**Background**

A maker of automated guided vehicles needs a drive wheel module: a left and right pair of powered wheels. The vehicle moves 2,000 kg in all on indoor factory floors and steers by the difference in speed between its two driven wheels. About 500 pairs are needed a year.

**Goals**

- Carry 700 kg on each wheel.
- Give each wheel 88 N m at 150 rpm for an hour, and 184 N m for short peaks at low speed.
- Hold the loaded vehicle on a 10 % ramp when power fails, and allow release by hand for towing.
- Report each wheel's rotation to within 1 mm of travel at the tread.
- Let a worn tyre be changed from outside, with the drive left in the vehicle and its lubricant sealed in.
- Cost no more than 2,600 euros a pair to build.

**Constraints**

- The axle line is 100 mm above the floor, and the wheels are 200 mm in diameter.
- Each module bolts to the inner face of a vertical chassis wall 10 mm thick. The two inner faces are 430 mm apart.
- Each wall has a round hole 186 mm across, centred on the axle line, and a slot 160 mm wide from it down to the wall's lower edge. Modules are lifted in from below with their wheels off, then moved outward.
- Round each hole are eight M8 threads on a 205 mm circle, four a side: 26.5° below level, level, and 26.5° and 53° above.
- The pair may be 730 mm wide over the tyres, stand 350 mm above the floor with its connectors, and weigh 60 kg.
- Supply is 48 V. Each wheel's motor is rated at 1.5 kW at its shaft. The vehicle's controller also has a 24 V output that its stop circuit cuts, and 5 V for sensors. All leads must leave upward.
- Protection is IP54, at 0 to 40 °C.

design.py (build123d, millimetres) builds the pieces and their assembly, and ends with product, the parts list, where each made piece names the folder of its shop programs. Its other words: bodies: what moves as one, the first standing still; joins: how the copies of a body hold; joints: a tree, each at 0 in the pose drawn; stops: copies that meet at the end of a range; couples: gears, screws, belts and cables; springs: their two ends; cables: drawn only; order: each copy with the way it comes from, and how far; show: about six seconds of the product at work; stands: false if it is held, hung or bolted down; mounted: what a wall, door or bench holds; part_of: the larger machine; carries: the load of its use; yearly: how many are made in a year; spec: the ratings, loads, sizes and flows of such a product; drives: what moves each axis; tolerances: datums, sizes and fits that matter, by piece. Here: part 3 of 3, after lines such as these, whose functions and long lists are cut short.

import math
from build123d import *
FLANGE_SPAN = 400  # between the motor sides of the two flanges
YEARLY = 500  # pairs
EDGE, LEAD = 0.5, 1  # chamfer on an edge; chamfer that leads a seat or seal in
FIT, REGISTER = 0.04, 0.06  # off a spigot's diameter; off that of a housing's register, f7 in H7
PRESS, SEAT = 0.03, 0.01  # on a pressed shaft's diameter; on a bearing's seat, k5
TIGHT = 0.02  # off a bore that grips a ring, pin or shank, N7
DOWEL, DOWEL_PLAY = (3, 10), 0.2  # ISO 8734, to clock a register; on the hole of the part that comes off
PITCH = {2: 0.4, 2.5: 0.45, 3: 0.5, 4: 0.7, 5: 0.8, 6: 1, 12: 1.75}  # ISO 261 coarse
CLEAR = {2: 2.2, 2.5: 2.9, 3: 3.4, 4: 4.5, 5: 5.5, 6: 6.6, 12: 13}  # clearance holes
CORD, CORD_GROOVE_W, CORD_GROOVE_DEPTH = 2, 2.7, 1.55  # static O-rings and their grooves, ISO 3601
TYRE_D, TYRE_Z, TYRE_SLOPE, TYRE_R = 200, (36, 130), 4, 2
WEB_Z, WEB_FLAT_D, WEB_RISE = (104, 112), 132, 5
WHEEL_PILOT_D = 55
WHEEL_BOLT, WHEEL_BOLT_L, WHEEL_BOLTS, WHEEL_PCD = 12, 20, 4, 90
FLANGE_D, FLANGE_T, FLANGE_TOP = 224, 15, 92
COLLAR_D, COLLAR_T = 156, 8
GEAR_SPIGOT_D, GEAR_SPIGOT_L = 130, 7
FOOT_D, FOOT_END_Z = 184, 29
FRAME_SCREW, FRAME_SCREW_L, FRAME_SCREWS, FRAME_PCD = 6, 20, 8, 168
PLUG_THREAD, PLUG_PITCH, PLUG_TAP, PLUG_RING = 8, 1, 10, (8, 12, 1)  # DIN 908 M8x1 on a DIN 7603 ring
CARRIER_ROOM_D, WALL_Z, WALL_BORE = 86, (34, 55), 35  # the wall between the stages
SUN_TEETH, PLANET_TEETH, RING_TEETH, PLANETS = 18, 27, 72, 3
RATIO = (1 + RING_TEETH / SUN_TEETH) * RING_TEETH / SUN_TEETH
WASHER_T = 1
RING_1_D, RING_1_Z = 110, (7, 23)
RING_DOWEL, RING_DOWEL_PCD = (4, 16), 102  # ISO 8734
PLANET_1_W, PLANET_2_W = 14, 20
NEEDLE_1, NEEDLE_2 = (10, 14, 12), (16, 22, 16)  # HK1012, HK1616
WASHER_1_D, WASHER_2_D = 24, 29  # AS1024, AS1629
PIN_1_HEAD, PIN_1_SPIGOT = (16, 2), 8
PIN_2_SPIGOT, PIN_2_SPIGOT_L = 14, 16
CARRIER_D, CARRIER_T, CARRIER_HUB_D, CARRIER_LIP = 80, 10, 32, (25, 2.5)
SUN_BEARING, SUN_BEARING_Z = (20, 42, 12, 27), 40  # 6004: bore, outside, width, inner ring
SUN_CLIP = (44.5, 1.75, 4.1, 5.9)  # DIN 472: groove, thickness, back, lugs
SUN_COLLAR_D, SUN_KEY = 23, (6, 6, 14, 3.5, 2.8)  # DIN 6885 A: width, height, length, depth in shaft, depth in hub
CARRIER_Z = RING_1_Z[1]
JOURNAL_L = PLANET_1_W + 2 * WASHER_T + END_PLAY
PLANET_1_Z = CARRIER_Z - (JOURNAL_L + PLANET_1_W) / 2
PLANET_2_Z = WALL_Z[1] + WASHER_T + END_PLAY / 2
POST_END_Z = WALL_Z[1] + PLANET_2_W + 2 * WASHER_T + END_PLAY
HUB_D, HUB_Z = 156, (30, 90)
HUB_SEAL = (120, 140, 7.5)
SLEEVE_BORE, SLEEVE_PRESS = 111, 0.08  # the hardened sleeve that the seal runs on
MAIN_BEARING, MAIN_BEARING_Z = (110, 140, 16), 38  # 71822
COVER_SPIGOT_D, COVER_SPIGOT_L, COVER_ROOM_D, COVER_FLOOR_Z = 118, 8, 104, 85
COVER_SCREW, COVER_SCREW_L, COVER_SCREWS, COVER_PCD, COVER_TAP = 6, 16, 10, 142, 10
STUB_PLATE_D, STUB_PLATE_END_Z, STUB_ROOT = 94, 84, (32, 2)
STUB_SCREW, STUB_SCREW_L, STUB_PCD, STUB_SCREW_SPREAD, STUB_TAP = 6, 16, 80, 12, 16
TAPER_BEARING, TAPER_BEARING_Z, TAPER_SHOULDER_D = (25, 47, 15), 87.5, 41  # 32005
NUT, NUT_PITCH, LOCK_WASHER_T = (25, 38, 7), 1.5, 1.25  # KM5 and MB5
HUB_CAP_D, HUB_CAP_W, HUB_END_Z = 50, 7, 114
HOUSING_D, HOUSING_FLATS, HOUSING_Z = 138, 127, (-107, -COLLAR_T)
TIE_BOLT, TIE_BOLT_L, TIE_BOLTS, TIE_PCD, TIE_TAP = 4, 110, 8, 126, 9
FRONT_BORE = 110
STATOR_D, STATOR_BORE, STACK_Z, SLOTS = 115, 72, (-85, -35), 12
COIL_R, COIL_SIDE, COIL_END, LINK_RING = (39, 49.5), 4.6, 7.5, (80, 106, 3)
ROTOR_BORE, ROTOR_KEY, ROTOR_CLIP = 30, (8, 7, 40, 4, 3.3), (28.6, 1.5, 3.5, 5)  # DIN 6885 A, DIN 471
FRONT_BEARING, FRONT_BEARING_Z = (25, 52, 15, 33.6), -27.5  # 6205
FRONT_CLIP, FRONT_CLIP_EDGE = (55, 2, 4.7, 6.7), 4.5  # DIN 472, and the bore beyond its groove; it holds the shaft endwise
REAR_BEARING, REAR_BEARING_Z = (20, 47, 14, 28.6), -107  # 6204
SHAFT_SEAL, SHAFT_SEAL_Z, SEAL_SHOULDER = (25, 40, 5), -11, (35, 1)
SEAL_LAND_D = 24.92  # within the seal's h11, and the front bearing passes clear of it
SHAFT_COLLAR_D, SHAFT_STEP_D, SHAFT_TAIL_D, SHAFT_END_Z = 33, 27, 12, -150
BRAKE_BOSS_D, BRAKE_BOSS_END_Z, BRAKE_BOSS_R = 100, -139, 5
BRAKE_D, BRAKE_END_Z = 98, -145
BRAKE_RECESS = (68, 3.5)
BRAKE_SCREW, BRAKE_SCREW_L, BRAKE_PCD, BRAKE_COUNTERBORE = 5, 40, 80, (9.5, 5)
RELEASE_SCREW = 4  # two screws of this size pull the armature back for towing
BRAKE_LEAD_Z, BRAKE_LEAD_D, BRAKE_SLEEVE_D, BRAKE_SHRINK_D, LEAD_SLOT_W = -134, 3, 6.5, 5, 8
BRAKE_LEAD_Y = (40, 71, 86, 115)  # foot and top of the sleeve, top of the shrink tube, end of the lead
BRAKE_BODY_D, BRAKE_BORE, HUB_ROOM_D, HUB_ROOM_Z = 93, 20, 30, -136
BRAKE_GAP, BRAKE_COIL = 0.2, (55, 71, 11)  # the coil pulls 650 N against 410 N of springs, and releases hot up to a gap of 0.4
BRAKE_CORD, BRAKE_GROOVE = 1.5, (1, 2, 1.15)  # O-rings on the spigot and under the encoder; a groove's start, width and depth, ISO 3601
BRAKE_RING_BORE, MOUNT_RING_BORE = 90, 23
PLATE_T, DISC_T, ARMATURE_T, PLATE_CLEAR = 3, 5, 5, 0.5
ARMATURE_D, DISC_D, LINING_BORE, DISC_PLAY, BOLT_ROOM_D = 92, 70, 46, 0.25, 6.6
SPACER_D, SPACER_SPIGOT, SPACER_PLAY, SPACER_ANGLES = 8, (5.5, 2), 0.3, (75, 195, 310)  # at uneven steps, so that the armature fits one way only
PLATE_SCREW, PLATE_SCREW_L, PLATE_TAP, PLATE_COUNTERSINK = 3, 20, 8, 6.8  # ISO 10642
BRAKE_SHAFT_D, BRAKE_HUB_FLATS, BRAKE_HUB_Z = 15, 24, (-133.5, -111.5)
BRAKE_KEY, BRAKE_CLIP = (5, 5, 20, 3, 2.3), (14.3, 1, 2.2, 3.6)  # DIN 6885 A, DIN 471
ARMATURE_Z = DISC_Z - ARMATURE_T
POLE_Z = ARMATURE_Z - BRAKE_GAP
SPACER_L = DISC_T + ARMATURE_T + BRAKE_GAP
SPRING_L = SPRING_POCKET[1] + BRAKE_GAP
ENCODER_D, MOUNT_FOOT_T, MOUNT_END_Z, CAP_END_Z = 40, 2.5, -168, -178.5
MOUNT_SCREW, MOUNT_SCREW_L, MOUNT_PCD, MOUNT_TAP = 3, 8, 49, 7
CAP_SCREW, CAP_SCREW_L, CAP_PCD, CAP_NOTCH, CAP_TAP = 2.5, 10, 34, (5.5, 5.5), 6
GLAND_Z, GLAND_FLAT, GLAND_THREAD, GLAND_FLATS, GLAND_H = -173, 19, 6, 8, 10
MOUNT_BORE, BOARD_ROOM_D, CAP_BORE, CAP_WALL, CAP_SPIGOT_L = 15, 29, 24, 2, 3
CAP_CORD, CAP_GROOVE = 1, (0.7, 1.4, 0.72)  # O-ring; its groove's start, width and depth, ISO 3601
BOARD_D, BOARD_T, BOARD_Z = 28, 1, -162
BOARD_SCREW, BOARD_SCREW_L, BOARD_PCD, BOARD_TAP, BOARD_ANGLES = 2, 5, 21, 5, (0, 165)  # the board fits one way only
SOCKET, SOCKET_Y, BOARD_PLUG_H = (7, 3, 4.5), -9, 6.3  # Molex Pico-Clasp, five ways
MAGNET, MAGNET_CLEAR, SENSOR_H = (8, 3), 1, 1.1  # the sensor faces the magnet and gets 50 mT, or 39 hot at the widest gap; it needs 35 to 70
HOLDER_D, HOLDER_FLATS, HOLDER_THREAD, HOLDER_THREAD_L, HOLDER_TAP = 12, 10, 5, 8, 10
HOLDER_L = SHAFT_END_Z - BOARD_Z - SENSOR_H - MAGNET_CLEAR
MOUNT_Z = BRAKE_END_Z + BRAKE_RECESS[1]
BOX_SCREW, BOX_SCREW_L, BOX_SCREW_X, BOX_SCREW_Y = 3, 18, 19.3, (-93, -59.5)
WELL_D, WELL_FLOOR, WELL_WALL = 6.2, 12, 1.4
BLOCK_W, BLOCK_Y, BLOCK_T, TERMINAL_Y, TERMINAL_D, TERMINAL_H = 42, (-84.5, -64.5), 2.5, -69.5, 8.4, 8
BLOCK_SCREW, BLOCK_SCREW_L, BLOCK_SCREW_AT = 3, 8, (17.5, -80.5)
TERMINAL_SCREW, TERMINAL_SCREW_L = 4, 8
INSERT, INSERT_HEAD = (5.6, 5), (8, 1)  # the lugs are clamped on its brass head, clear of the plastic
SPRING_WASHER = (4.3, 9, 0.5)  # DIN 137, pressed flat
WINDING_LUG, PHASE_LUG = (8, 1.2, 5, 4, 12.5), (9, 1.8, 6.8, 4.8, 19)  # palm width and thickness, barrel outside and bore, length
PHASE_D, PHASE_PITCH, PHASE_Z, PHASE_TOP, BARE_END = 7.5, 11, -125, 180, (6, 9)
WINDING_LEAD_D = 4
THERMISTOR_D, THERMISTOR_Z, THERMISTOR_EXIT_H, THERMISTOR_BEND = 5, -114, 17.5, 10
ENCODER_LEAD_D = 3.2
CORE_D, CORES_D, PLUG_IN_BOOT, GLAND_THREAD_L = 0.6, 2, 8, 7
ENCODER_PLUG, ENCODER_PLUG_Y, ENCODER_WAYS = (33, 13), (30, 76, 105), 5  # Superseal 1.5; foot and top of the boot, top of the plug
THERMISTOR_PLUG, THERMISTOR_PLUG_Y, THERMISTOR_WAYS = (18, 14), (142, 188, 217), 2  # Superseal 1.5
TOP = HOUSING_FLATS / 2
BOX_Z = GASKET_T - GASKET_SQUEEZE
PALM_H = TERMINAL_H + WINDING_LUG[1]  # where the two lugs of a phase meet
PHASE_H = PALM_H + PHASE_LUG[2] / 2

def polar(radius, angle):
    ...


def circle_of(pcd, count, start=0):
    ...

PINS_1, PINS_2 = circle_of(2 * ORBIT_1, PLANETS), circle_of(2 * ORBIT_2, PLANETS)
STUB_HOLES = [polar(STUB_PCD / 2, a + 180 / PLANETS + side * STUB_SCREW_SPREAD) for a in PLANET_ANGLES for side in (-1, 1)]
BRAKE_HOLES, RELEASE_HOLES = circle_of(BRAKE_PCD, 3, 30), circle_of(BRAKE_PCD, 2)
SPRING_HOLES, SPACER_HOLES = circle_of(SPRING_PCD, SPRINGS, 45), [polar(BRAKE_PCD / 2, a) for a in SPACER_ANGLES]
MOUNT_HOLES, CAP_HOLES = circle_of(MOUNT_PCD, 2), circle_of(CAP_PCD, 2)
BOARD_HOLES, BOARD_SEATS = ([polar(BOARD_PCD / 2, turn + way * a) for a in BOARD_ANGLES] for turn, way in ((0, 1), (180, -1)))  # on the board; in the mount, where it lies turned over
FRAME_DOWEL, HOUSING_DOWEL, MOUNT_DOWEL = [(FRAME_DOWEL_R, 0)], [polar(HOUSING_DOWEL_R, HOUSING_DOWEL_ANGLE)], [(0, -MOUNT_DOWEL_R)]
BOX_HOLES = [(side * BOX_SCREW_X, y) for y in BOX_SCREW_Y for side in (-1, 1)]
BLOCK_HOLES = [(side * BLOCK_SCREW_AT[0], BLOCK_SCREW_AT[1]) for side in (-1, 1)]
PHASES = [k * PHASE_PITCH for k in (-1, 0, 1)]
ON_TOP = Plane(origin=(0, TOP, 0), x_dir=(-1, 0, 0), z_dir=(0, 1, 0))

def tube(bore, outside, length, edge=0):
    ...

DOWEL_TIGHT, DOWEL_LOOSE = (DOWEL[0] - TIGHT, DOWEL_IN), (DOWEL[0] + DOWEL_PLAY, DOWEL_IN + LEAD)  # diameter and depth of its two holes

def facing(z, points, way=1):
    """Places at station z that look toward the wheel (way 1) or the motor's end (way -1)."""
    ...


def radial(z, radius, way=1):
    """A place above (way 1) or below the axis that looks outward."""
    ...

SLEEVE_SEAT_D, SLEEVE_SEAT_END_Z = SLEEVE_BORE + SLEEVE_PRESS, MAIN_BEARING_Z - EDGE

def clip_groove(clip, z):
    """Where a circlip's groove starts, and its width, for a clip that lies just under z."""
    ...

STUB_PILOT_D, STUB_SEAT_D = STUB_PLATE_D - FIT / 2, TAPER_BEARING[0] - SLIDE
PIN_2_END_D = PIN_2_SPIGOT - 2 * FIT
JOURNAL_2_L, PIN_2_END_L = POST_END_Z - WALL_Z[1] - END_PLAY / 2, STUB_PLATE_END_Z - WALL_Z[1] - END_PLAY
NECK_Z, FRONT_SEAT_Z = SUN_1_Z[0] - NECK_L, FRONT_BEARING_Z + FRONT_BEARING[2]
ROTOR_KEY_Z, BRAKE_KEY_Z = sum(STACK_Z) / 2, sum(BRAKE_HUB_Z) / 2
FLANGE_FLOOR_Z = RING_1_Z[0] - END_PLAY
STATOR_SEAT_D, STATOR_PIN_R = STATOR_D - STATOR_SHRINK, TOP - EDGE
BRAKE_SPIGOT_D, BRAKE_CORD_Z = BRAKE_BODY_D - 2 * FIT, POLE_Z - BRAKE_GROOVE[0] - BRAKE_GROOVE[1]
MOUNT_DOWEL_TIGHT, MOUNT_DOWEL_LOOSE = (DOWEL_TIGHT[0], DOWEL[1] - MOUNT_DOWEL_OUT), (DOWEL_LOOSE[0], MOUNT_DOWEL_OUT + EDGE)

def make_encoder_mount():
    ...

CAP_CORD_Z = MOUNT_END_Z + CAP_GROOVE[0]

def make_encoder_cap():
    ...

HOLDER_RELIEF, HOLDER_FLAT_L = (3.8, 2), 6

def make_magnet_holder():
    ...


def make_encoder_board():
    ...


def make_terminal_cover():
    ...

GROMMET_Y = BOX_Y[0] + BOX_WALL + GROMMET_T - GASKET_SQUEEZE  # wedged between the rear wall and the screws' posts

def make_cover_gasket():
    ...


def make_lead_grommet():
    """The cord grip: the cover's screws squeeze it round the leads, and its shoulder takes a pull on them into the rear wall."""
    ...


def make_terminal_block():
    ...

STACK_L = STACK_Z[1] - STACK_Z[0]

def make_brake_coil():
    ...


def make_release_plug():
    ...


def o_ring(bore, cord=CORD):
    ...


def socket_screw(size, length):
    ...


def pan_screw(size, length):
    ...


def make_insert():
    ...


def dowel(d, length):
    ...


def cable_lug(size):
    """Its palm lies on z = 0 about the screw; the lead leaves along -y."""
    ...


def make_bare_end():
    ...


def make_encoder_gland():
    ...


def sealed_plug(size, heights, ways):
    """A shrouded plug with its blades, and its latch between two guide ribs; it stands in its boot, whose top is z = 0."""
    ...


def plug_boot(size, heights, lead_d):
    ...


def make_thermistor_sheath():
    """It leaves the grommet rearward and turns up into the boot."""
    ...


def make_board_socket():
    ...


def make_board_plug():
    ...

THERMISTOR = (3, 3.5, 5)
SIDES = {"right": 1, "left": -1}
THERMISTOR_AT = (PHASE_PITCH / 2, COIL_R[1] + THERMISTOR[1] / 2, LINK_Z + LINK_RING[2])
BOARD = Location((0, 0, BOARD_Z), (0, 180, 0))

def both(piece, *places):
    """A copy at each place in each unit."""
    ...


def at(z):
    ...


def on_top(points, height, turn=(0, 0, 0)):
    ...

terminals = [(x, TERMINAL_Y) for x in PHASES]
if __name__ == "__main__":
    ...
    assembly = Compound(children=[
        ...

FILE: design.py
        *both(make_brake_coil(), at(POLE_Z - BRAKE_COIL[2])),  # Brake coil
        *both(socket_screw(BRAKE_SCREW, BRAKE_SCREW_L), *facing(BRAKE_END_Z + BRAKE_COUNTERBORE[1], BRAKE_HOLES, -1)),  # Brake screw
        *both(make_release_plug(), *facing(BRAKE_END_Z, RELEASE_HOLES, -1)),  # Release hole plug
        *both(tube(BRAKE_LEAD_D, BRAKE_SLEEVE_D, BRAKE_LEAD_Y[1] - BRAKE_LEAD_Y[0], EDGE), radial(BRAKE_LEAD_Z, BRAKE_LEAD_Y[0])),  # Brake lead sleeve
        *both(tube(BRAKE_LEAD_D, BRAKE_SHRINK_D, BRAKE_LEAD_Y[2] - BRAKE_LEAD_Y[1]), radial(BRAKE_LEAD_Z, BRAKE_LEAD_Y[1])),  # Brake lead shrink tube
        *both(make_magnet_holder(), at(SHAFT_END_Z)),  # Magnet holder
        *both(tube(0, *MAGNET, 0.2), at(SHAFT_END_Z - HOLDER_L)),  # Encoder magnet
        *both(make_encoder_mount()),  # Encoder mount
        *both(dowel(*DOWEL), *facing(MOUNT_Z - MOUNT_DOWEL_TIGHT[1], MOUNT_DOWEL)),  # Mount dowel
        *both(o_ring(MOUNT_RING_BORE, BRAKE_CORD), at(MOUNT_Z + BRAKE_GROOVE[2] / 2)),  # Mount O-ring
        *both(socket_screw(MOUNT_SCREW, MOUNT_SCREW_L), *facing(MOUNT_Z - MOUNT_FOOT_T, MOUNT_HOLES, -1)),  # Mount screw
        *both(make_encoder_board(), BOARD),  # Encoder board
        *both(make_board_socket(), BOARD * Pos(0, SOCKET_Y, BOARD_T)),  # Board socket
        *both(make_board_plug(), BOARD * Pos(0, SOCKET_Y, BOARD_T)),  # Board plug
        *both(pan_screw(BOARD_SCREW, BOARD_SCREW_L), *facing(BOARD_Z - BOARD_T, BOARD_SEATS, -1)),  # Board screw
        *both(make_encoder_cap()),  # Encoder cap
        *both(o_ring(BOARD_ROOM_D - 1.5, CAP_CORD), at(CAP_CORD_Z + CAP_GROOVE[1] / 2)),  # Cap O-ring
        *both(socket_screw(CAP_SCREW, CAP_SCREW_L), *facing(CAP_END_Z + CAP_NOTCH[1], CAP_HOLES, -1)),  # Cap screw
        *both(make_encoder_gland(), radial(GLAND_Z, GLAND_FLAT)),  # Encoder cable gland
        *both(tube(CORES_D, ENCODER_LEAD_D, ENCODER_PLUG_Y[1] - PLUG_IN_BOOT - GLAND_FLAT + GLAND_THREAD_L), radial(GLAND_Z, GLAND_FLAT - GLAND_THREAD_L)),  # Encoder lead sheath
        *both(plug_boot(ENCODER_PLUG, ENCODER_PLUG_Y, ENCODER_LEAD_D), radial(GLAND_Z, ENCODER_PLUG_Y[1])),  # Encoder plug boot
        *both(sealed_plug(ENCODER_PLUG, ENCODER_PLUG_Y, ENCODER_WAYS), radial(GLAND_Z, ENCODER_PLUG_Y[1])),  # Encoder plug
        *both(make_terminal_block(), ON_TOP.location),  # Terminal block
        *both(make_insert(), *on_top(terminals, TERMINAL_H - INSERT_HEAD[1])),  # Terminal insert
        *both(socket_screw(BLOCK_SCREW, BLOCK_SCREW_L), *on_top(BLOCK_HOLES, BLOCK_T)),  # Block screw
        *both(cable_lug(WINDING_LUG), *on_top(terminals, PALM_H, (0, 180, 0))),  # Winding lug
        *both(cable_lug(PHASE_LUG), *on_top(terminals, PALM_H)),  # Phase lug
        *both(tube(*SPRING_WASHER), *on_top(terminals, PALM_H + PHASE_LUG[1])),  # Terminal spring washer
        *both(pan_screw(TERMINAL_SCREW, TERMINAL_SCREW_L), *on_top(terminals, PALM_H + PHASE_LUG[1] + SPRING_WASHER[2])),  # Terminal screw
        *both(make_cover_gasket(), ON_TOP.location),  # Cover gasket
        *both(make_lead_grommet(), *on_top([(0, GROMMET_Y)], BOX_Z, (90, 0, 0))),  # Lead grommet
        *both(make_terminal_cover(), *on_top([(0, 0)], BOX_Z)),  # Terminal cover
        *both(pan_screw(BOX_SCREW, BOX_SCREW_L), *on_top(BOX_HOLES, BOX_Z + WELL_FLOOR)),  # Cover screw
        *both(make_bare_end(), *[Pos(x, 0, 0) * radial(PHASE_Z, PHASE_TOP - BARE_END[1]) for x in PHASES]),  # Phase lead ferrule
        *both(make_thermistor_sheath(), Pos(THERMISTOR_AT[0], 0, 0)),  # Thermistor lead sheath
        *both(plug_boot(THERMISTOR_PLUG, THERMISTOR_PLUG_Y, THERMISTOR_D), Pos(THERMISTOR_AT[0], 0, 0) * radial(THERMISTOR_Z, THERMISTOR_PLUG_Y[1])),  # Thermistor plug boot
        *both(sealed_plug(THERMISTOR_PLUG, THERMISTOR_PLUG_Y, THERMISTOR_WAYS), Pos(THERMISTOR_AT[0], 0, 0) * radial(THERMISTOR_Z, THERMISTOR_PLUG_Y[1])),  # Thermistor plug
    ])


# ---- Ratings of one unit
# The duty is that of traction motors, S2 60 min: 290 W of losses then warm the case by about 60 K; the controller derates from 130 C at the thermistor
VOLTS, MOTOR_WATTS, MOTOR_RPM, MOTOR_TORQUE, MOTOR_PEAK = 48, 1500, 3000, 4.8, 10
GEAR_EFFICIENCY, BRAKE_TORQUE, WHEEL_LOAD_KG = 0.92, 8, 700
WHEEL_RATED, WHEEL_PEAK = (round(torque * RATIO * GEAR_EFFICIENCY) for torque in (MOTOR_TORQUE, MOTOR_PEAK))
MOTOR = f"frameless servo motor kit {STATOR_D} x {STACK_L}, {VOLTS} V {MOTOR_WATTS} W, {MOTOR_TORQUE} N m, {MOTOR_RPM} rpm, with thermistor"
ALUMINIUM, ZINC, STEEL, GREY = "aluminium", "zinc steel", "bright steel", "#66696c plastic"


def made(folder, material, finish, **more):
    return {"folder": folder, "material": material, "finish": finish, **more}


def bought(name, material, finish, grams, **more):
    return {"bought": name, "material": material, "finish": finish, "grams": grams, **more}


def standard(name, finish=ZINC):
    return {"bought": name, "finish": finish}


def thread(male, d, pitch, z0, z1):
    return [{"male": male, "d": d, "pitch": pitch, "from": [0, 0, z0], "to": [0, 0, z1]}]


def sizes(*numbers):
    return " x ".join(str(n) for n in numbers)


def needle_bearing(size):
    return f"needle bearing HK{size[0]}{size[2]} with cage, {sizes(*size)}"


def key_piece(key, grams):
    return bought(f"parallel key DIN6885 A {sizes(*key[:3])}, steel C45", "steel C45", STEEL, grams)


def clip_piece(kind, d, clip, grams):
    return bought(f"{kind} {d} x {clip[1]}, groove {clip[0]} x {clip_groove(clip, 0)[1]:g}", "spring steel", "blackened steel", grams, flexible=True)


MAIN = f"angular contact ball bearing 71822, {sizes(*MAIN_BEARING)}"
FRONT = f"deep groove ball bearing 6205-2RS C3, {sizes(*FRONT_BEARING[:3])}"  # C3, since the tight seats and the warm rotor take up clearance
REAR = f"deep groove ball bearing 6204-2RS C3, {sizes(*REAR_BEARING[:3])}"
TAPER = f"taper roller bearing 32005, {sizes(*TAPER_BEARING)}"
ENCODER_CONNECTOR, THERMISTOR_CONNECTOR = (f"sheathed lead with boot and sealed plug, Superseal 1.5, {ways} ways" for ways in (ENCODER_WAYS, THERMISTOR_WAYS))
PIECES = {
    "Tyre": made("tyre", "rubber", "#f08c00 plastic"),
    "Rim": made("rim", "ductile iron", ZINC),
    "Hub cover": made("hub_cover", "steel C45", ZINC),
    "Hub ring gear": made("hub_ring_gear", "alloy steel 42CrMo4", "blackened steel"),
    "Gear frame": made("gear_frame", "ductile iron", ZINC),
    "Seal sleeve": made("seal_sleeve", "stainless steel 420", STEEL),
    "Stub axle": made("stub_axle", "alloy steel 42CrMo4", STEEL),
    "First ring gear": made("first_ring_gear", "alloy steel 42CrMo4", STEEL),
    "First planet gear": made("first_planet_gear", "case-hardening steel 16MnCr5", STEEL),
    "Second planet gear": made("second_planet_gear", "case-hardening steel 16MnCr5", STEEL),
    "First planet pin": made("first_planet_pin", "case-hardening steel 16MnCr5", STEEL),
    "Second planet pin": made("second_planet_pin", "case-hardening steel 16MnCr5", STEEL),
    "Carrier": made("carrier", "steel C45", STEEL),
    "Second sun gear": made("second_sun_gear", "case-hardening steel 16MnCr5", STEEL),
    "Motor shaft": made("motor_shaft", "case-hardening steel 16MnCr5", STEEL, threads=thread(False, HOLDER_THREAD, PITCH[HOLDER_THREAD], SHAFT_END_Z, SHAFT_END_Z + HOLDER_TAP)),
    "Flange": made("flange", "aluminium A356", ALUMINIUM),
    "Motor housing": made("motor_housing", "aluminium 6063-T6", ALUMINIUM),
    "Rear shield": made("rear_shield", "aluminium A356", ALUMINIUM),
    "Brake body": made("brake_body", "mild steel S235", ZINC),
    "Brake armature": made("brake_armature", "mild steel S235", "nickel"),
    "Brake plate": made("brake_plate", "stainless steel 430", STEEL),
    "Brake spacer": made("brake_spacer", "stainless steel 303", STEEL),
    "Brake hub": made("brake_hub", "steel C45", ZINC),
    "Brake spring": made("brake_spring", "spring steel", ZINC),
    "Encoder mount": made("encoder_mount", "aluminium 6061-T6", ALUMINIUM),
    "Encoder cap": made("encoder_cap", "aluminium 6061-T6", ALUMINIUM),
    "Magnet holder": made("magnet_holder", "brass C360", "brass", threads=thread(True, HOLDER_THREAD, PITCH[HOLDER_THREAD], HOLDER_RELIEF[1], HOLDER_THREAD_L)),
    "Encoder board": made("encoder_board", "FR4", "green plastic"),
    "Terminal cover": made("terminal_cover", "PA6-GF30 V0", "#2a2a2c plastic"),
    "Terminal block": made("terminal_block", "PBT-GF30 V0", "black plastic"),
    "Cover gasket": made("cover_gasket", "rubber NBR", "black rubber"),
    "Lead grommet": made("lead_grommet", "rubber NBR", "black rubber"),
    "Stator stack": bought(MOTOR, "laminated silicon steel", "steel", 1700),
    "Stator winding": bought(MOTOR, "copper", "copper", 950),
    "Thermistor": bought(MOTOR, "KTY84 in epoxy", "black plastic", 0.1),
    "Rotor core": bought(MOTOR, "laminated silicon steel", "steel", 860),
    "Rotor magnets": bought(MOTOR, "neodymium magnets in a sleeve", "nickel", 260),
    "Brake coil": bought(f"potted coil 24 V 20 W, class F, for the {BRAKE_TORQUE} N m spring brake", "copper, potted", "copper", 110),
    "Brake disc": bought(f"lined friction disc {DISC_D} x {DISC_T}, ground to 0.02, with hexagon bore, brake {BRAKE_TORQUE} N m", "friction lining on aluminium", "#5a4a3a plastic", 35),
    "Front bearing inner ring": bought(FRONT, "bearing steel 100Cr6", STEEL, 40), "Front bearing outer ring": bought(FRONT, "bearing steel 100Cr6", STEEL, 88),
    "Rear bearing inner ring": bought(REAR, "bearing steel 100Cr6", STEEL, 32), "Rear bearing outer ring": bought(REAR, "bearing steel 100Cr6", STEEL, 74),
    "Sun bearing inner ring": standard("BEARING 6004", STEEL), "Sun bearing outer ring": standard("BEARING 6004", STEEL),
    "Main bearing inner ring": bought(MAIN, "bearing steel 100Cr6", STEEL, 190),
    "Main bearing balls": bought(MAIN, "bearing steel 100Cr6", STEEL, 95),
    "Main bearing outer ring": bought(MAIN, "bearing steel 100Cr6", STEEL, 215),
    "Taper bearing inner ring": bought(TAPER, "bearing steel 100Cr6", STEEL, 74),
    "Taper bearing outer ring": bought(TAPER, "bearing steel 100Cr6", STEEL, 36),
    "First needle cup": bought(needle_bearing(NEEDLE_1), "case-hardened sheet steel", STEEL, 2.6),
    "First needle cage": bought(needle_bearing(NEEDLE_1), "bearing steel 100Cr6", STEEL, 2.2),
    "Second needle cup": bought(needle_bearing(NEEDLE_2), "case-hardened sheet steel", STEEL, 7),
    "Second needle cage": bought(needle_bearing(NEEDLE_2), "bearing steel 100Cr6", STEEL, 8),

    "First thrust washer": bought(f"thrust washer AS1024, {sizes(NEEDLE_1[0], WASHER_1_D, WASHER_T)}", "hardened spring steel", STEEL, 3),
    "Second thrust washer": bought(f"thrust washer AS1629, {sizes(NEEDLE_2[0], WASHER_2_D, WASHER_T)}", "hardened spring steel", STEEL, 3.6),
    "Wave washer": bought("wave spring washer for bearing 6204, 46.6 x 39.2 x 0.6, 3.5 high when free, 90 N at 2.2", "spring steel", STEEL, 2.3, flexible=True),
    "Shaft seal": bought(f"rotary shaft seal {sizes(*SHAFT_SEAL)}, type A, fkm", "rubber FKM", "black rubber", 9),
    "Hub seal": bought(f"rotary shaft seal {sizes(*HUB_SEAL)}, type AS with dust lip, nbr", "rubber NBR", "black rubber", 50),
    "Hub cap": bought(f"end cap VK {sizes(HUB_CAP_D, HUB_CAP_W)}, steel in nbr", "rubber NBR", "#303234 rubber", 15),
    "Release hole plug": bought(f"flanged plug with pull tab, for a {CLEAR[RELEASE_SCREW]} hole, epdm", "rubber EPDM", "black rubber", 0.2),
    "Frame O-ring": standard(f"ORING {GEAR_SPIGOT_D - 3}x{CORD}", "black rubber"),
    "Cover O-ring": standard(f"ORING {COVER_SPIGOT_D - 3}x{CORD}", "black rubber"),
    "Cap O-ring": standard(f"ORING {BOARD_ROOM_D - 1.5}x{CAP_CORD}", "black rubber"),
    "Brake O-ring": standard(f"ORING {BRAKE_RING_BORE}x{BRAKE_CORD}", "black rubber"),
    "Mount O-ring": standard(f"ORING {MOUNT_RING_BORE}x{BRAKE_CORD}", "black rubber"),
    **dict.fromkeys(("Oil plug", "Hub drain plug"), bought("screw plug DIN908 M8x1, steel, hexagon socket 4", "mild steel S235", ZINC, 5.1, threads=thread(True, PLUG_THREAD, PLUG_PITCH, -1.5, -8))),
    "Breather plug": bought("breather plug M8x1 with oil-repelling membrane, steel, hexagon socket 4", "mild steel S235", ZINC, 4.9, threads=thread(True, PLUG_THREAD, PLUG_PITCH, -1.5, -8)),
    **dict.fromkeys(("Sealing ring", "Hub sealing ring"), bought(f"flat sealing ring DIN 7603 {sizes(*PLUG_RING)}, copper, for M{PLUG_THREAD}", "copper, annealed", "copper", 0.6)),
    "Ring dowel": bought(f"hardened dowel pin {RING_DOWEL[0]} m6 x {RING_DOWEL[1]}, steel, ISO 8734", "hardened steel, 60 HRC", STEEL, 1.6),
    **dict.fromkeys(("Frame dowel", "Housing dowel", "Mount dowel", "Stator pin"), bought(f"hardened dowel pin {DOWEL[0]} m6 x {DOWEL[1]}, steel, ISO 8734", "hardened steel, 60 HRC", STEEL, 0.55)),
    "Rotor key": key_piece(ROTOR_KEY, 17), "Sun key": key_piece(SUN_KEY, 3.6), "Brake key": key_piece(BRAKE_KEY, 3.7),
    "Rotor circlip": clip_piece("shaft circlip DIN 471", ROTOR_BORE, ROTOR_CLIP, 3.2),
    "Brake circlip": clip_piece("shaft circlip DIN 471", BRAKE_SHAFT_D, BRAKE_CLIP, 0.7),
    "Front bearing circlip": clip_piece("bore circlip DIN 472", FRONT_BEARING[1], FRONT_CLIP, 8.2),
    "Sun bearing circlip": clip_piece("bore circlip DIN 472", SUN_BEARING[1], SUN_CLIP, 5.4),
    "Bearing nut": bought(f"slotted lock nut KM5, M{NUT[0]}x{NUT_PITCH}", "steel C45", STEEL, 28, threads=thread(False, NUT[0], NUT_PITCH, 0, NUT[2])),
    "Lock washer": bought("tab washer MB5", "steel DC01", STEEL, 6),
    # All screws in metal, and the magnet holder, are set with medium thread lock; the terminal screws have spring washers
    "Wheel bolt with thread lock": standard(f"ISO4762 M{WHEEL_BOLT}x{WHEEL_BOLT_L}"),
    "Hub screw": standard(f"ISO4762 M{COVER_SCREW}x{COVER_SCREW_L}"),
    "Frame screw": standard(f"ISO4762 M{FRAME_SCREW}x{FRAME_SCREW_L}"),
    "Stub axle screw": bought(f"low-head socket screw DIN 7984 M{STUB_SCREW} x {STUB_SCREW_L}, 8.8", "steel", ZINC, 5, threads=thread(True, STUB_SCREW, PITCH[STUB_SCREW], 0, -STUB_SCREW_L)),
    "Tie bolt": bought(f"motor through bolt M{TIE_BOLT} x {TIE_BOLT_L}, socket head, 8.8", "steel", ZINC, 12, threads=thread(True, TIE_BOLT, PITCH[TIE_BOLT], 20 - TIE_BOLT_L, -TIE_BOLT_L)),
    "Brake screw": standard(f"ISO4762 M{BRAKE_SCREW}x{BRAKE_SCREW_L}"),
    "Brake plate screw": standard(f"ISO10642 M{PLATE_SCREW}x{PLATE_SCREW_L}"),
    "Mount screw": standard(f"ISO4762 M{MOUNT_SCREW}x{MOUNT_SCREW_L}"),
    "Cap screw": standard(f"ISO4762 M{CAP_SCREW}x{CAP_SCREW_L}"),
    "Board screw": standard(f"ISO7045 M{BOARD_SCREW}x{BOARD_SCREW_L}"),
    "Block screw": standard(f"ISO4762 M{BLOCK_SCREW}x{BLOCK_SCREW_L}"),
    "Terminal screw": standard(f"ISO7045 M{TERMINAL_SCREW}x{TERMINAL_SCREW_L}"),
    "Terminal spring washer": standard(f"DIN137 M{TERMINAL_SCREW}"),
    "Cover screw": standard(f"ISO7045 M{BOX_SCREW}x{BOX_SCREW_L}"),
    "Terminal insert": bought(f"headed heat-set insert M{TERMINAL_SCREW}, shank {sizes(*INSERT)}, head {sizes(*INSERT_HEAD)}", "brass", "brass", 0.8,
                              threads=thread(False, TERMINAL_SCREW, PITCH[TERMINAL_SCREW], INSERT_HEAD[1], -INSERT[1])),
    "Encoder magnet": standard(f"MAGNET {MAGNET[0]}x{MAGNET[1]}", "nickel"),  # N42SH, magnetised across its diameter
    "Winding lug": bought("tube lug 6 mm2, M4", "copper", "tin", 1),
    "Phase lug": bought("tube lug 10 mm2, M4", "copper", "tin", 3),
    "Phase lead ferrule": bought("wire ferrule 10 mm2", "copper", "copper", 1),
    "Board socket": bought("socket Molex Pico-Clasp 501331-0507, 5 ways, 105 C", "PA9T", "#e8e0c8 plastic", 0.1),
    "Board plug": bought("plug Molex Pico-Clasp 501330-0500, 5 ways, 105 C", "PBT", "white plastic", 0.1),
    "Encoder cable gland": bought(f"miniature cable gland M{GLAND_THREAD}x1", "brass, nickel-plated", "nickel", 3, threads=thread(True, GLAND_THREAD, PITCH[GLAND_THREAD], 0, -GLAND_THREAD_L)),
    "Encoder plug": bought(ENCODER_CONNECTOR, "PA66", GREY, 9), "Encoder plug boot": bought(ENCODER_CONNECTOR, "rubber EPDM", "#56595c rubber", 8),
    "Thermistor plug": bought(THERMISTOR_CONNECTOR, "PA66", GREY, 5), "Thermistor plug boot": bought(THERMISTOR_CONNECTOR, "rubber EPDM", "#56595c rubber", 5),
    "Encoder lead sheath": bought(ENCODER_CONNECTOR, "PVC, 105 C", "#56595c plastic", 0.3), "Thermistor lead sheath": bought(THERMISTOR_CONNECTOR, "PVC, 105 C", "#56595c plastic", 3),
    "Brake lead sleeve": bought(f"insulating sleeve {sizes(BRAKE_LEAD_D, BRAKE_SLEEVE_D)}, class F, 155 C", "glass braid, varnished", "white plastic", 1),
    "Brake lead shrink tube": bought("heat-shrink tube 6 / 3, glue-lined", "polyolefin", "black plastic", 0.3),
}
COPIES = {  # in one unit, where there are several
    "Tie bolt": TIE_BOLTS, "Frame screw": FRAME_SCREWS, "Hub screw": COVER_SCREWS, "Wheel bolt with thread lock": WHEEL_BOLTS, "Stub axle screw": len(STUB_HOLES),
    "Brake spring": len(SPRING_HOLES), "Cover screw": len(BOX_HOLES), "First thrust washer": 2 * PLANETS, "Second thrust washer": 2 * PLANETS,
    **{f"{stage} {name}": PLANETS for stage in ("First", "Second") for name in ("planet pin", "planet gear", "needle cup", "needle cage")},
    **dict.fromkeys(("Brake spacer", "Brake plate screw"), len(SPACER_HOLES)), "Brake screw": len(BRAKE_HOLES),
    **dict.fromkeys(("Terminal insert", "Winding lug", "Phase lug", "Terminal spring washer", "Terminal screw", "Phase lead ferrule"), len(PHASES)),
    **dict.fromkeys(("Sealing ring", "Ring dowel", "Housing dowel", "Mount screw", "Board screw", "Cap screw", "Block screw", "Release hole plug"), 2)}
OUT, IN, RISE, FALL, ACROSS = (0, 0, 1), (0, 0, -1), (0, 1, 0), (0, -1, 0), (1, 0, 0)


class Unit:
    """One unit's copies, places and directions, as they lie in the pair."""

    def __init__(self, side):
        self.side, self.way, self.number = side, SIDES[side], list(SIDES).index(side)

    def copies(self, *names):
        return [f"{name}-{self.number * COPIES.get(name, 1) + k + 1}" for name in names for k in range(COPIES.get(name, 1))]

    def copy(self, name, k=0):
        return self.copies(name)[k]

    def name(self, what):
        return f"{self.side} {what}"

    def toward(self, direction):
        x, y, z = direction
        return [self.way * z, self.way * x, y]

    def point(self, x, y, z):
        return [self.way * (FLANGE_SPAN / 2 + z), self.way * x, TYRE_D / 2 + y]

    def put(self, what, direction=None, travel=0, k=None):
        """A step of the order: all copies of the named pieces, or copy k of each; @ names a group."""
        names = [what] if isinstance(what, str) else what
        put = [c for n in names for c in (["@" + self.name(n[1:])] if n[0] == "@" else self.copies(n) if k is None else [self.copy(n, k)])]
        return {"put": put, "from": self.toward(direction), "travel": travel} if direction else {"put": put}

    def group(self, name, *steps):
        return {"group": self.name(name), "steps": list(steps)}


PAIR = [Unit(side) for side in SIDES]
STAGES = {"First": PINS_1, "Second": PINS_2}


def bodies(u):
    return {
        u.name("wheel"): u.copies("Tyre", "Rim", "Wheel bolt with thread lock", "Hub cover", "Hub screw", "Cover O-ring", "Hub cap", "Hub ring gear", "Hub seal", "Hub sealing ring", "Hub drain plug",
                                  "Main bearing outer ring", "Main bearing balls", "Taper bearing outer ring"),
        u.name("carrier"): u.copies("Carrier", "Second sun gear", "Sun key", "Sun bearing inner ring", "First planet pin", "First thrust washer"),
        u.name("rotor"): u.copies("Motor shaft", "Rotor core", "Rotor magnets", "Rotor key", "Rotor circlip", "Front bearing inner ring", "Rear bearing inner ring",
                                  "Brake hub", "Brake key", "Brake circlip", "Brake disc", "Magnet holder", "Encoder magnet"),
        u.name("armature"): u.copies("Brake armature"),
        **{u.name(f"{stage.lower()} planet {k + 1}"): [u.copy(f"{stage} {name}", k) for name in ("planet gear", "needle cup", "needle cage")] for stage in STAGES for k in range(PLANETS)}}


def joins(u):
    pairs = {
        "press": [("Rotor core", "Motor shaft"), ("Front bearing inner ring", "Motor shaft"), ("Rear bearing inner ring", "Motor shaft"),
                  ("Front bearing outer ring", "Flange"), ("Shaft seal", "Flange"), ("Sun bearing inner ring", "Second sun gear"), ("Carrier", "Second sun gear"),
                  ("First planet pin", "Carrier"), ("Second planet pin", "Gear frame"), ("Ring dowel", "Gear frame"), ("Main bearing outer ring", "Hub ring gear"),
                  ("Hub seal", "Hub ring gear"), ("Taper bearing outer ring", "Hub cover"), ("Hub cap", "Hub cover"),
                  ("Stator stack", "Motor housing"), ("Stator pin", "Motor housing"), ("Housing dowel", "Motor housing"), ("Frame dowel", "Flange"), ("Mount dowel", "Encoder mount"),
                  ("Seal sleeve", "Gear frame"), ("First needle cup", "First planet gear"), ("Second needle cup", "Second planet gear"), ("Board plug", "Board socket"),
                  ("Thermistor lead sheath", "Lead grommet"), ("Release hole plug", "Brake body"),
                  ("Terminal insert", "Terminal block"),  # knurled, and set hot
                  ("Encoder lead sheath", "Encoder cable gland")],  # the gland's nut squeezes its seal on the sheath
        "glue": [("Encoder magnet", "Magnet holder"), ("Brake coil", "Brake body"), ("Brake lead sleeve", "Brake body")],  # epoxy, good to 155 C
        "solder": [("Board socket", "Encoder board")],
        "overmould": [("Tyre", "Rim")]}
    return [[a, u.copy(second, k if second in COPIES else 0), how] for how in pairs for first, second in pairs[how] for k, a in enumerate(u.copies(first))]


def joints(u):
    hinge = lambda name, on, x=0, y=0, z=0, **more: {"name": u.name(name), "type": "hinge", "on": on, "moves": u.name(name), "at": u.point(x, y, z), "axis": u.toward(OUT), **more}
    return [
        hinge("wheel", "frame", z=sum(TYRE_Z) / 2, after={u.name("brake"): BRAKE_GAP}),
        hinge("carrier", "frame", z=SUN_BEARING_Z),
        hinge("rotor", "frame", z=ROTOR_KEY_Z),
        *[hinge(f"first planet {k + 1}", u.name("carrier"), x, y, PLANET_1_Z + PLANET_1_W / 2) for k, (x, y) in enumerate(PINS_1)],
        *[hinge(f"second planet {k + 1}", "frame", x, y, PLANET_2_Z + PLANET_2_W / 2) for k, (x, y) in enumerate(PINS_2)],
        {"name": u.name("brake"), "type": "slide", "on": "frame", "moves": u.name("armature"), "at": u.point(0, 0, ARMATURE_Z), "axis": u.toward(IN), "range": [0, BRAKE_GAP]}]


def couples(u):
    mesh = lambda follows, drive, ratio, *between: {"follows": u.name(follows), "drive": u.name(drive), "ratio": ratio, "between": list(between)}
    return [
        *[mesh(f"second planet {k + 1}", "wheel", RING_TEETH / PLANET_TEETH, u.copy("Second planet gear", k), u.copy("Hub ring gear")) for k in range(PLANETS)],
        mesh("carrier", "second planet 1", -PLANET_TEETH / SUN_TEETH, u.copy("Second sun gear"), u.copy("Second planet gear")),
        *[mesh(f"first planet {k + 1}", "carrier", -RING_TEETH / PLANET_TEETH, u.copy("First planet gear", k), u.copy("First ring gear")) for k in range(PLANETS)],
        mesh("rotor", "carrier", 1 + RING_TEETH / SUN_TEETH, u.copy("Motor shaft"), u.copy("First planet gear"))]


# The gear takes 100 ml of oil before its breather plug goes in; the oil isn't drawn
def order(u):
    put, group = u.put, u.group
    planets = lambda stage: [group(f"{stage.lower()} planet {k + 1} set", put(f"{stage} planet gear", k=k), put([f"{stage} needle cup", f"{stage} needle cage"], OUT, 25, k)) for k in range(PLANETS)]
    return [group(
        "unit",
        put("Flange"), put("Frame dowel", OUT, 10), put(["Front bearing inner ring", "Front bearing outer ring"], IN, 25), put("Front bearing circlip", IN, 10),
        group("rotor set", put("Motor shaft"), put("Rotor key", ACROSS, 15), put(["Rotor core", "Rotor magnets"], IN, 120), put("Rotor circlip", IN, 70),
              put(["Rear bearing inner ring", "Rear bearing outer ring"], IN, 65), put("Brake key", ACROSS, 15)),
        put("@rotor set", IN, 60), put("Shaft seal", OUT, 40),  # a thin sleeve guards the lip from the pinion
        group("stator set", put("Motor housing"), put(["Stator stack", "Stator winding", "Thermistor"], IN, 90), put("Stator pin", RISE, 15),
              put("Housing dowel", IN, 10, 0), put("Housing dowel", OUT, 10, 1)),
        put("@stator set", IN, 150), put("Wave washer", IN, 50), put("Rear shield", IN, 65), put("Tie bolt", IN, 125),
        group("gear set",
              put("Gear frame"), put("Seal sleeve", OUT, 60), put("Second planet pin", OUT, 50),
              group("sun set", put("Second sun gear"), put(["Sun bearing inner ring", "Sun bearing outer ring"], IN, 35), put("Sun key", ACROSS, 15)),
              put("@sun set", IN, 75), put("Sun bearing circlip", IN, 40),
              group("carrier set", put("Carrier"), *planets("First"),
                    *[group(f"pin {k + 1} set", put("First planet pin", k=k), put("First thrust washer", OUT, 30, k), put(f"@first planet {k + 1} set", OUT, 30), put("First thrust washer", OUT, 15, PLANETS + k))
                      for k in range(PLANETS)],
                    *[put(f"@pin {k + 1} set", IN, 30) for k in range(PLANETS)]),
              put("@carrier set", IN, 40),  # the sun's face stands on an anvil between the posts, so no force passes through its bearing
              *[put("Second thrust washer", OUT, 35, k) for k in range(PLANETS)],
              group("ring set", put("Hub ring gear"), put(["Main bearing inner ring", "Main bearing balls", "Main bearing outer ring"], IN, 30), put("Hub seal", IN, 15),
                    put("Hub sealing ring", FALL, 15), put("Hub drain plug", FALL, 20)),
              put("@ring set", OUT, 60),
              *planets("Second"), *[put(f"@second planet {k + 1} set", OUT, 40) for k in range(PLANETS)],
              *[put("Second thrust washer", OUT, 20, PLANETS + k) for k in range(PLANETS)],
              put("Stub axle", OUT, 20), put("Stub axle screw", OUT, 50),
              group("cover set", put("Hub cover"), put("Cover O-ring", IN, 10), put("Taper bearing outer ring", OUT, 30)),
              put("@cover set", OUT, 35), put("Hub screw", OUT, 35), put("Taper bearing inner ring", OUT, 30), put("Lock washer", OUT, 15), put("Bearing nut", OUT, 15), put("Hub cap", OUT, 10),
              put("Ring dowel", IN, 30), put("First ring gear", IN, 25), put("Frame O-ring", IN, 10)),
        put("@gear set", OUT, 30), put("Frame screw", OUT, 110),
        put("Sealing ring", FALL, 25, 1), put("Oil plug", FALL, 25), put("Sealing ring", RISE, 25, 0), put("Breather plug", RISE, 25),
        put("Brake hub", IN, 50), put("Brake circlip", IN, 30),
        group("brake set",  # built with its poles up, and the disc centred on a hexagon mandrel
              put("Brake body"), put("Brake coil", OUT, 15), put("Brake lead sleeve", RISE, 15), put("Brake lead shrink tube", RISE, 35), put("Brake O-ring", OUT, 10),
              put("Brake spring", OUT, 15), put("Brake spacer", OUT, 10), put("Brake armature", OUT, 15), put("Brake disc", OUT, 15), put("Brake plate", OUT, 10), put("Brake plate screw", OUT, 25)),
        put("@brake set", IN, 45), put("Brake screw", IN, 50), put("Release hole plug", IN, 10),
        group("holder set", put("Magnet holder"), put("Encoder magnet", IN, 5)),
        group("mount set", put("Encoder mount"), put("Mount dowel", OUT, 10)),
        put("@holder set", IN, 15), put("Mount O-ring", IN, 25), put("@mount set", IN, 25), put("Mount screw", IN, 40),
        group("board set", put("Encoder board"), put("Board socket", IN, 5)),
        put("@board set", IN, 10), put("Board screw", IN, 15), put("Board plug", IN, 10),
        group("cap set", put("Encoder cap"), put("Cap O-ring", OUT, 5), put("Encoder cable gland", RISE, 10)),
        put("@cap set", IN, 10), put("Cap screw", IN, 20), put(["Encoder lead sheath", "Encoder plug boot", "Encoder plug"], RISE, 20),
        put("Cover gasket", RISE, 10),
        group("block set", put("Terminal block"), put("Terminal insert", RISE, 15)),
        put("@block set", RISE, 15), put("Block screw", RISE, 20), put("Winding lug", RISE, 15), put("Phase lug", RISE, 15), put("Terminal spring washer", RISE, 15), put("Terminal screw", RISE, 15),
        put("Lead grommet", RISE, 25), put("Terminal cover", RISE, 30), put("Cover screw", RISE, 35),
        put(["Thermistor lead sheath", "Thermistor plug boot", "Thermistor plug"], IN, 10), put("Phase lead ferrule", RISE, 15),
        group("wheel set", put("Rim"), {**put("Tyre"), "in_place": "poured"}),
        put("@wheel set", OUT, 85), put("Wheel bolt with thread lock", OUT, 40)),
        put("@unit", OUT, 50) if u.number else put("@unit")]


# Supply rails of one unit. All come from the vehicle's controller, which has the fuse, the contactor and the stop circuit.
#   48 V, three phases, 40 A rated and 85 A for 10 s: inverter > three 10 mm2 phase leads > terminal block > 6 mm2 winding leads > stator in star
#   24 V, 0.85 A: brake output with its suppressor > two-core brake lead > brake coil; the stop circuit cuts it with the inverter, and the springs apply the brake
#   5 V, 30 mA: encoder input > five-way plug (5 V, ground, A, B, angle pulse) > encoder lead > board socket
#   2 mA: temperature input > two-way plug > thermistor lead > thermistor on the winding
# The two cores of the brake's and the thermistor's leads are drawn as one
def cables(u):
    def cable(d, finish, *points):
        return {"d": d, "finish": finish, "through": [["frame", u.point(*place), u.toward(direction)] for place, direction in points]}

    def turn_up(bend, x, y, z, top):
        """From running rearward at height y to standing upright at station z."""
        return [((x, y, z + bend), IN), ((x, y + bend, z), RISE), ((x, top, z), RISE)]

    phase_y, winding_y, sensor_y = TOP + PHASE_H, TOP + PALM_H - WINDING_LUG[2] / 2, TOP + BOX_Z + THERMISTOR_EXIT_H
    lug_z, (sensor_x, _, sensor_z) = TERMINAL_Y - WINDING_LUG[4], THERMISTOR_AT
    link_z, sensor_z, plug_z = lug_z - 3 * WINDING_LEAD_D, sensor_z + THERMISTOR[2] / 2, BOARD_Z - BOARD_T - BOARD_PLUG_H
    return [
        *[cable(PHASE_D, "#7c7f82 rubber", ((x, phase_y, TERMINAL_Y - PHASE_LUG[4]), IN), *turn_up(3 * PHASE_D, x, phase_y, PHASE_Z, PHASE_TOP - BARE_END[1])) for x in PHASES],
        *[cable(WINDING_LEAD_D, "white rubber", ((x, math.sqrt((LINK_RING[1] / 2) ** 2 - x ** 2), link_z), RISE), ((x, winding_y - 3 * WINDING_LEAD_D, link_z), RISE), ((x, winding_y, lug_z), OUT))
          for x in PHASES],
        cable(CORES_D, "#7c7f82 rubber", ((sensor_x, COIL_R[1] + THERMISTOR[1], sensor_z), RISE), ((sensor_x, sensor_y - 3 * CORES_D, sensor_z), RISE),
              ((sensor_x, sensor_y, sensor_z - 3 * CORES_D), IN), *turn_up(THERMISTOR_BEND, sensor_x, sensor_y, THERMISTOR_Z, THERMISTOR_PLUG_Y[1] - PLUG_IN_BOOT)),
        cable(BRAKE_LEAD_D, "#d9a3a3 rubber", ((0, BRAKE_COIL[1] / 2, BRAKE_LEAD_Z), RISE), ((0, BRAKE_LEAD_Y[3], BRAKE_LEAD_Z), RISE)),
        *[cable(CORE_D, f"{colour} rubber", ((x, SOCKET_Y, plug_z), IN), ((x, SOCKET_Y + plug_z - GLAND_Z, GLAND_Z), RISE), ((dx, GLAND_FLAT - GLAND_THREAD_L, GLAND_Z + dz), RISE))
          for x, colour, (dx, dz) in zip(range(-2, 3), ("yellow", "white", "green", "black", "red"), sorted(circle_of(CORES_D - CORE_D, ENCODER_WAYS, 90)))],
        cable(CORES_D, "#56595c rubber", ((0, GLAND_FLAT - GLAND_THREAD_L, GLAND_Z), RISE), ((0, ENCODER_PLUG_Y[1] - PLUG_IN_BOOT, GLAND_Z), RISE))]


def held(face, *rounds, faces=(), holes=(), coaxial=0.03):
    """The sizes that are held close. Datum A is a face, at a diameter and a station; datum B is the first of the rounds, each a diameter, a station, a band and perhaps a roughness.
    Further faces are a diameter, a station and a band either way; holes are their centres, a station, a diameter and the zone of their position."""
    on = lambda d, z: [*polar(d / 2, GAUGE_ANGLE), z]
    return {"general": "ISO 2768-mK", "datums": [on(d, z) for d, z, *_ in (face, *rounds[:1])],
            "features": [*[{"at": [0, 0, z], "d": d, "size": band, **({"position": coaxial} if k else {}), **({"ra": ra[0]} if ra else {})} for k, (d, z, band, *ra) in enumerate(rounds)],
                         *[{"at": on(d, z), "place": band} for d, z, band in faces],
                         *[{"at": [x, y, z], "d": d, "size": "H7", "position": zone} for points, z, d, zone in holes for x, y in points]]}


def planet_held(width, needle):
    return held((needle[1] + 6, 0), (needle[1] - TIGHT, width / 2, "JS6"), faces=[(needle[1] + 6, width, 0.05)])


GAUGE_ANGLE = 54  # faces are gauged here, between their holes
TOLERANCES = {
    "Flange": held((GEAR_SPIGOT_D + 10, FLANGE_T), (GEAR_SPIGOT_D, FLANGE_T - 4, "H7"), (FRONT_BORE - REGISTER, -COLLAR_T - 1, "js7"), (FRONT_BEARING[1] - TIGHT, FRONT_BEARING_Z + 5, "JS7"),
                   (SHAFT_SEAL[1], SHAFT_SEAL_Z + 2, "H8"), faces=[(RING_1_D, FLANGE_FLOOR_Z, 0.1), (HOUSING_D, -COLLAR_T, 0.05), (FRONT_BEARING[1] - 4, FRONT_SEAT_Z, 0.05)],
                   holes=[(FRAME_DOWEL, FLANGE_T - 2, DOWEL_TIGHT[0], 0.1), (HOUSING_DOWEL, 2 - COLLAR_T, DOWEL_LOOSE[0], 0.1)]),
    "Motor housing": held((FRONT_BORE + 10, HOUSING_Z[1]), (FRONT_BORE, HOUSING_Z[1] - 2, "H7"), (STATOR_SEAT_D, STACK_Z[1] - 5, "JS7"), (STATOR_D, HOUSING_Z[0] + 2, "H7"),
                          faces=[(STATOR_D + 5, HOUSING_Z[0], 0.1)], holes=[(HOUSING_DOWEL, z, DOWEL_TIGHT[0], 0.1) for z in (HOUSING_Z[0] + 2, HOUSING_Z[1] - 2)]),
    "Rear shield": held((STATOR_D + 6, HOUSING_Z[0]), (STATOR_D - REGISTER, HOUSING_Z[0] + 1, "js7"), (REAR_BEARING[1], REAR_BEARING_Z + 5, "H7"), (BRAKE_BODY_D, POLE_Z, "H8"),
                        faces=[(BRAKE_BODY_D + 3, BRAKE_BOSS_END_Z, 0.05)], holes=[(HOUSING_DOWEL, HOUSING_Z[0] - 2, DOWEL_LOOSE[0], 0.1)]),
    "Motor shaft": held((SHAFT_COLLAR_D - 4, FRONT_BEARING_Z), (FRONT_BEARING[0] + SEAT, FRONT_BEARING_Z + 5, "js5"), (REAR_BEARING[0] + SEAT, REAR_BEARING_Z + 5, "js5"),
                        (SEAL_LAND_D, SHAFT_SEAL_Z + 3, "js7", 0.4), faces=[(SHAFT_TAIL_D - 3, SHAFT_END_Z, 0.1)], coaxial=0.02),
    "Gear frame": held((GEAR_SPIGOT_D + 10, FLANGE_T), (GEAR_SPIGOT_D - REGISTER, FLANGE_T - 1, "js7"), (RING_1_D, FLANGE_T, "H7"), (SUN_BEARING[1], SUN_BEARING_Z + 5, "H7"),
                       (SLEEVE_SEAT_D, FOOT_END_Z + 4, "js7"), (MAIN_BEARING[0], MAIN_BEARING_Z + 5, "h6"), (STUB_PLATE_D, POST_END_Z + 1, "H6"),
                       faces=[(RING_DOWEL_PCD, RING_1_Z[1], 0.1), (STUB_PCD - 20, POST_END_Z, 0.05)],
                       holes=[(PINS_2, WALL_Z[1] - 5, PIN_2_SPIGOT, 0.03), (FRAME_DOWEL, FLANGE_T + 2, DOWEL_LOOSE[0], 0.1)]),
    "Seal sleeve": held((HUB_SEAL[0] - 4, FOOT_END_Z), (SLEEVE_BORE, FOOT_END_Z + 4, "H7"), (HUB_SEAL[0], FOOT_END_Z + 4, "h8", 0.4), faces=[(HUB_SEAL[0] - 4, MAIN_BEARING_Z, 0.02)]),
    "Stub axle": held((STUB_PCD - 20, POST_END_Z), (STUB_PILOT_D, POST_END_Z + 2, "js6"), (STUB_SEAT_D, TAPER_BEARING_Z + 5, "js6"), coaxial=0.025,
                      holes=[(PINS_2, POST_END_Z + 2, PIN_2_SPIGOT, 0.03)]),
    "Hub ring gear": held((COVER_SPIGOT_D + 8, HUB_Z[1]), (MAIN_BEARING[1] - TIGHT, MAIN_BEARING_Z + 5, "JS6"), (COVER_SPIGOT_D, HUB_Z[1] - 4, "H6"), coaxial=0.02),
    "Hub cover": held((HUB_D - 4, HUB_Z[1]), (COVER_SPIGOT_D - REGISTER, HUB_Z[1] - 1, "js7"), (TAPER_BEARING[1] - TIGHT, TAPER_BEARING_Z + 5, "JS7"),
                      (WHEEL_PILOT_D - FIT, WEB_Z[0] + 4, "js7"), (HUB_CAP_D, HUB_END_Z - 4, "H8")),
    "Rim": held((WEB_FLAT_D, WEB_Z[0]), (WHEEL_PILOT_D, WEB_Z[0] + 4, "H8")),
    "First ring gear": held((RING_DOWEL_PCD, RING_1_Z[1]), (RING_1_D - FIT, RING_1_Z[1] - 4, "js6"), faces=[(RING_DOWEL_PCD, RING_1_Z[0], 0.1)]),
    "First planet gear": planet_held(PLANET_1_W, NEEDLE_1), "Second planet gear": planet_held(PLANET_2_W, NEEDLE_2),
    "First planet pin": held((NEEDLE_1[0] - 1, 0), (PIN_1_SPIGOT + PRESS, CARRIER_T / 2, "js5"), (NEEDLE_1[0], -JOURNAL_L / 2, "h5", 0.2), faces=[(PIN_1_HEAD[0] - 3, -JOURNAL_L, 0.05)], coaxial=0.01),
    "Second planet pin": held((NEEDLE_2[0] - 1, 0), (PIN_2_SPIGOT + PRESS, -PIN_2_SPIGOT_L / 2, "js5"), (NEEDLE_2[0], JOURNAL_2_L / 2, "h5", 0.2), (PIN_2_END_D, PIN_2_END_L - 3, "js6"),
                              faces=[(NEEDLE_2[0] - 1, JOURNAL_2_L, 0.05)], coaxial=0.01),
    "Carrier": held((CARRIER_D / 2, CARRIER_Z), (SUN_BEARING[0] - TIGHT, CARRIER_Z + 5, "JS6"), holes=[(PINS_1, CARRIER_Z + 5, PIN_1_SPIGOT, 0.03)]),
    "Brake body": held((BRAKE_BODY_D + 2, BRAKE_BOSS_END_Z), (BRAKE_SPIGOT_D, BRAKE_LEAD_Z, "js8"), (BRAKE_RECESS[0], MOUNT_Z - 2, "H8"), faces=[(MOUNT_PCD, MOUNT_Z, 0.05)], coaxial=0.05,
                       holes=[(MOUNT_DOWEL, MOUNT_Z + 2, DOWEL_LOOSE[0], 0.1)]),
    "Brake spacer": held((SPACER_D - 1.5, 0), faces=[(SPACER_D - 1.5, SPACER_L, 0.02)]),  # with armature and disc it sets the air gap, 0.15 to 0.25
    "Brake armature": held((DISC_D - 10, 0), faces=[(DISC_D - 10, ARMATURE_T, 0.01)]),
    "Encoder mount": held((MOUNT_PCD, MOUNT_Z), (BRAKE_RECESS[0] - FIT, MOUNT_Z - 1, "js8"), (BOARD_ROOM_D, MOUNT_END_Z + 2, "H8"), faces=[(BOARD_PCD, BOARD_Z, 0.05)], coaxial=0.05,
                          holes=[(MOUNT_DOWEL, MOUNT_Z - 2, DOWEL_TIGHT[0], 0.1)]),
    "Encoder cap": held((CAP_PCD, MOUNT_END_Z), (BOARD_ROOM_D - FIT, MOUNT_END_Z + CAP_GROOVE[0] / 2, "js8")),
    "Magnet holder": held((HOLDER_D - 3, 0), faces=[(MAGNET[0] / 2, MAGNET[1] - HOLDER_L, 0.05)])}
TOLERANCES["Gear frame"]["features"] += [{"at": [x, y + PIN_2_SPIGOT, WALL_Z[1]], "place": 0.05} for x, y in PINS_2[:1]]  # the floor of the planets' pockets


def of_pair(listing):
    return [entry for u in PAIR for entry in listing(u)]


def wheels_by(right, left, seconds):
    return {"move": {"right wheel": right, "left wheel": left}, "seconds": seconds}


product = {
    "name": "AGV drive wheel module left and right",
    "yearly": YEARLY,
    "part_of": "automated guided vehicle",
    "stands": False,
    "mounted": of_pair(lambda u: u.copies("Flange")),
    "pieces": PIECES,
    "bodies": {"frame": of_pair(lambda u: u.copies("Flange")), **dict(of_pair(lambda u: bodies(u).items()))},
    "joins": of_pair(joins),
    "joints": of_pair(joints),
    "stops": of_pair(lambda u: [{"joint": u.name("brake"), "at": lift, "between": u.copies("Brake armature", stop)} for lift, stop in ((0, "Brake disc"), (BRAKE_GAP, "Brake body"))]),
    "couples": of_pair(couples),
    "springs": of_pair(lambda u: [{"copy": spring, "from": ["frame", u.point(x, y, ARMATURE_Z - SPRING_L)], "to": [u.name("armature"), u.point(x, y, ARMATURE_Z)]}
                                  for spring, (x, y) in zip(u.copies("Brake spring"), SPRING_HOLES)]),
    "drives": [{"joint": u.name("wheel"), "by": u.copies("Stator stack", "Rotor magnets"), "rated": WHEEL_RATED, "peak": WHEEL_PEAK, "speed": 6 * MOTOR_RPM / RATIO, "brake": True} for u in PAIR],
    "cables": of_pair(cables),
    "order": of_pair(order),
    "tolerances": TOLERANCES,
    "carries": [{"on": u.copies("Tyre"), "newtons": 10 * WHEEL_LOAD_KG, "way": [0, 0, 1]} for u in PAIR],
    "show": [{"move": {u.name("brake"): BRAKE_GAP for u in PAIR}, "seconds": 0.5},
             wheels_by(-360, 360, 2), wheels_by(-180, 540, 1.5), wheels_by(0, 0, 2),
             {"move": {u.name("brake"): 0 for u in PAIR}, "seconds": 0.5}],
    "spec": {"grams": 48000,
             "volts": VOLTS, "watts": len(PAIR) * MOTOR_WATTS, "ip": 54,  # the watts are those at the motors' shafts; the supply gives a tenth more
             "loads": [{"joint": u.name("wheel"), "newton_metres": WHEEL_PEAK} for u in PAIR]},
}
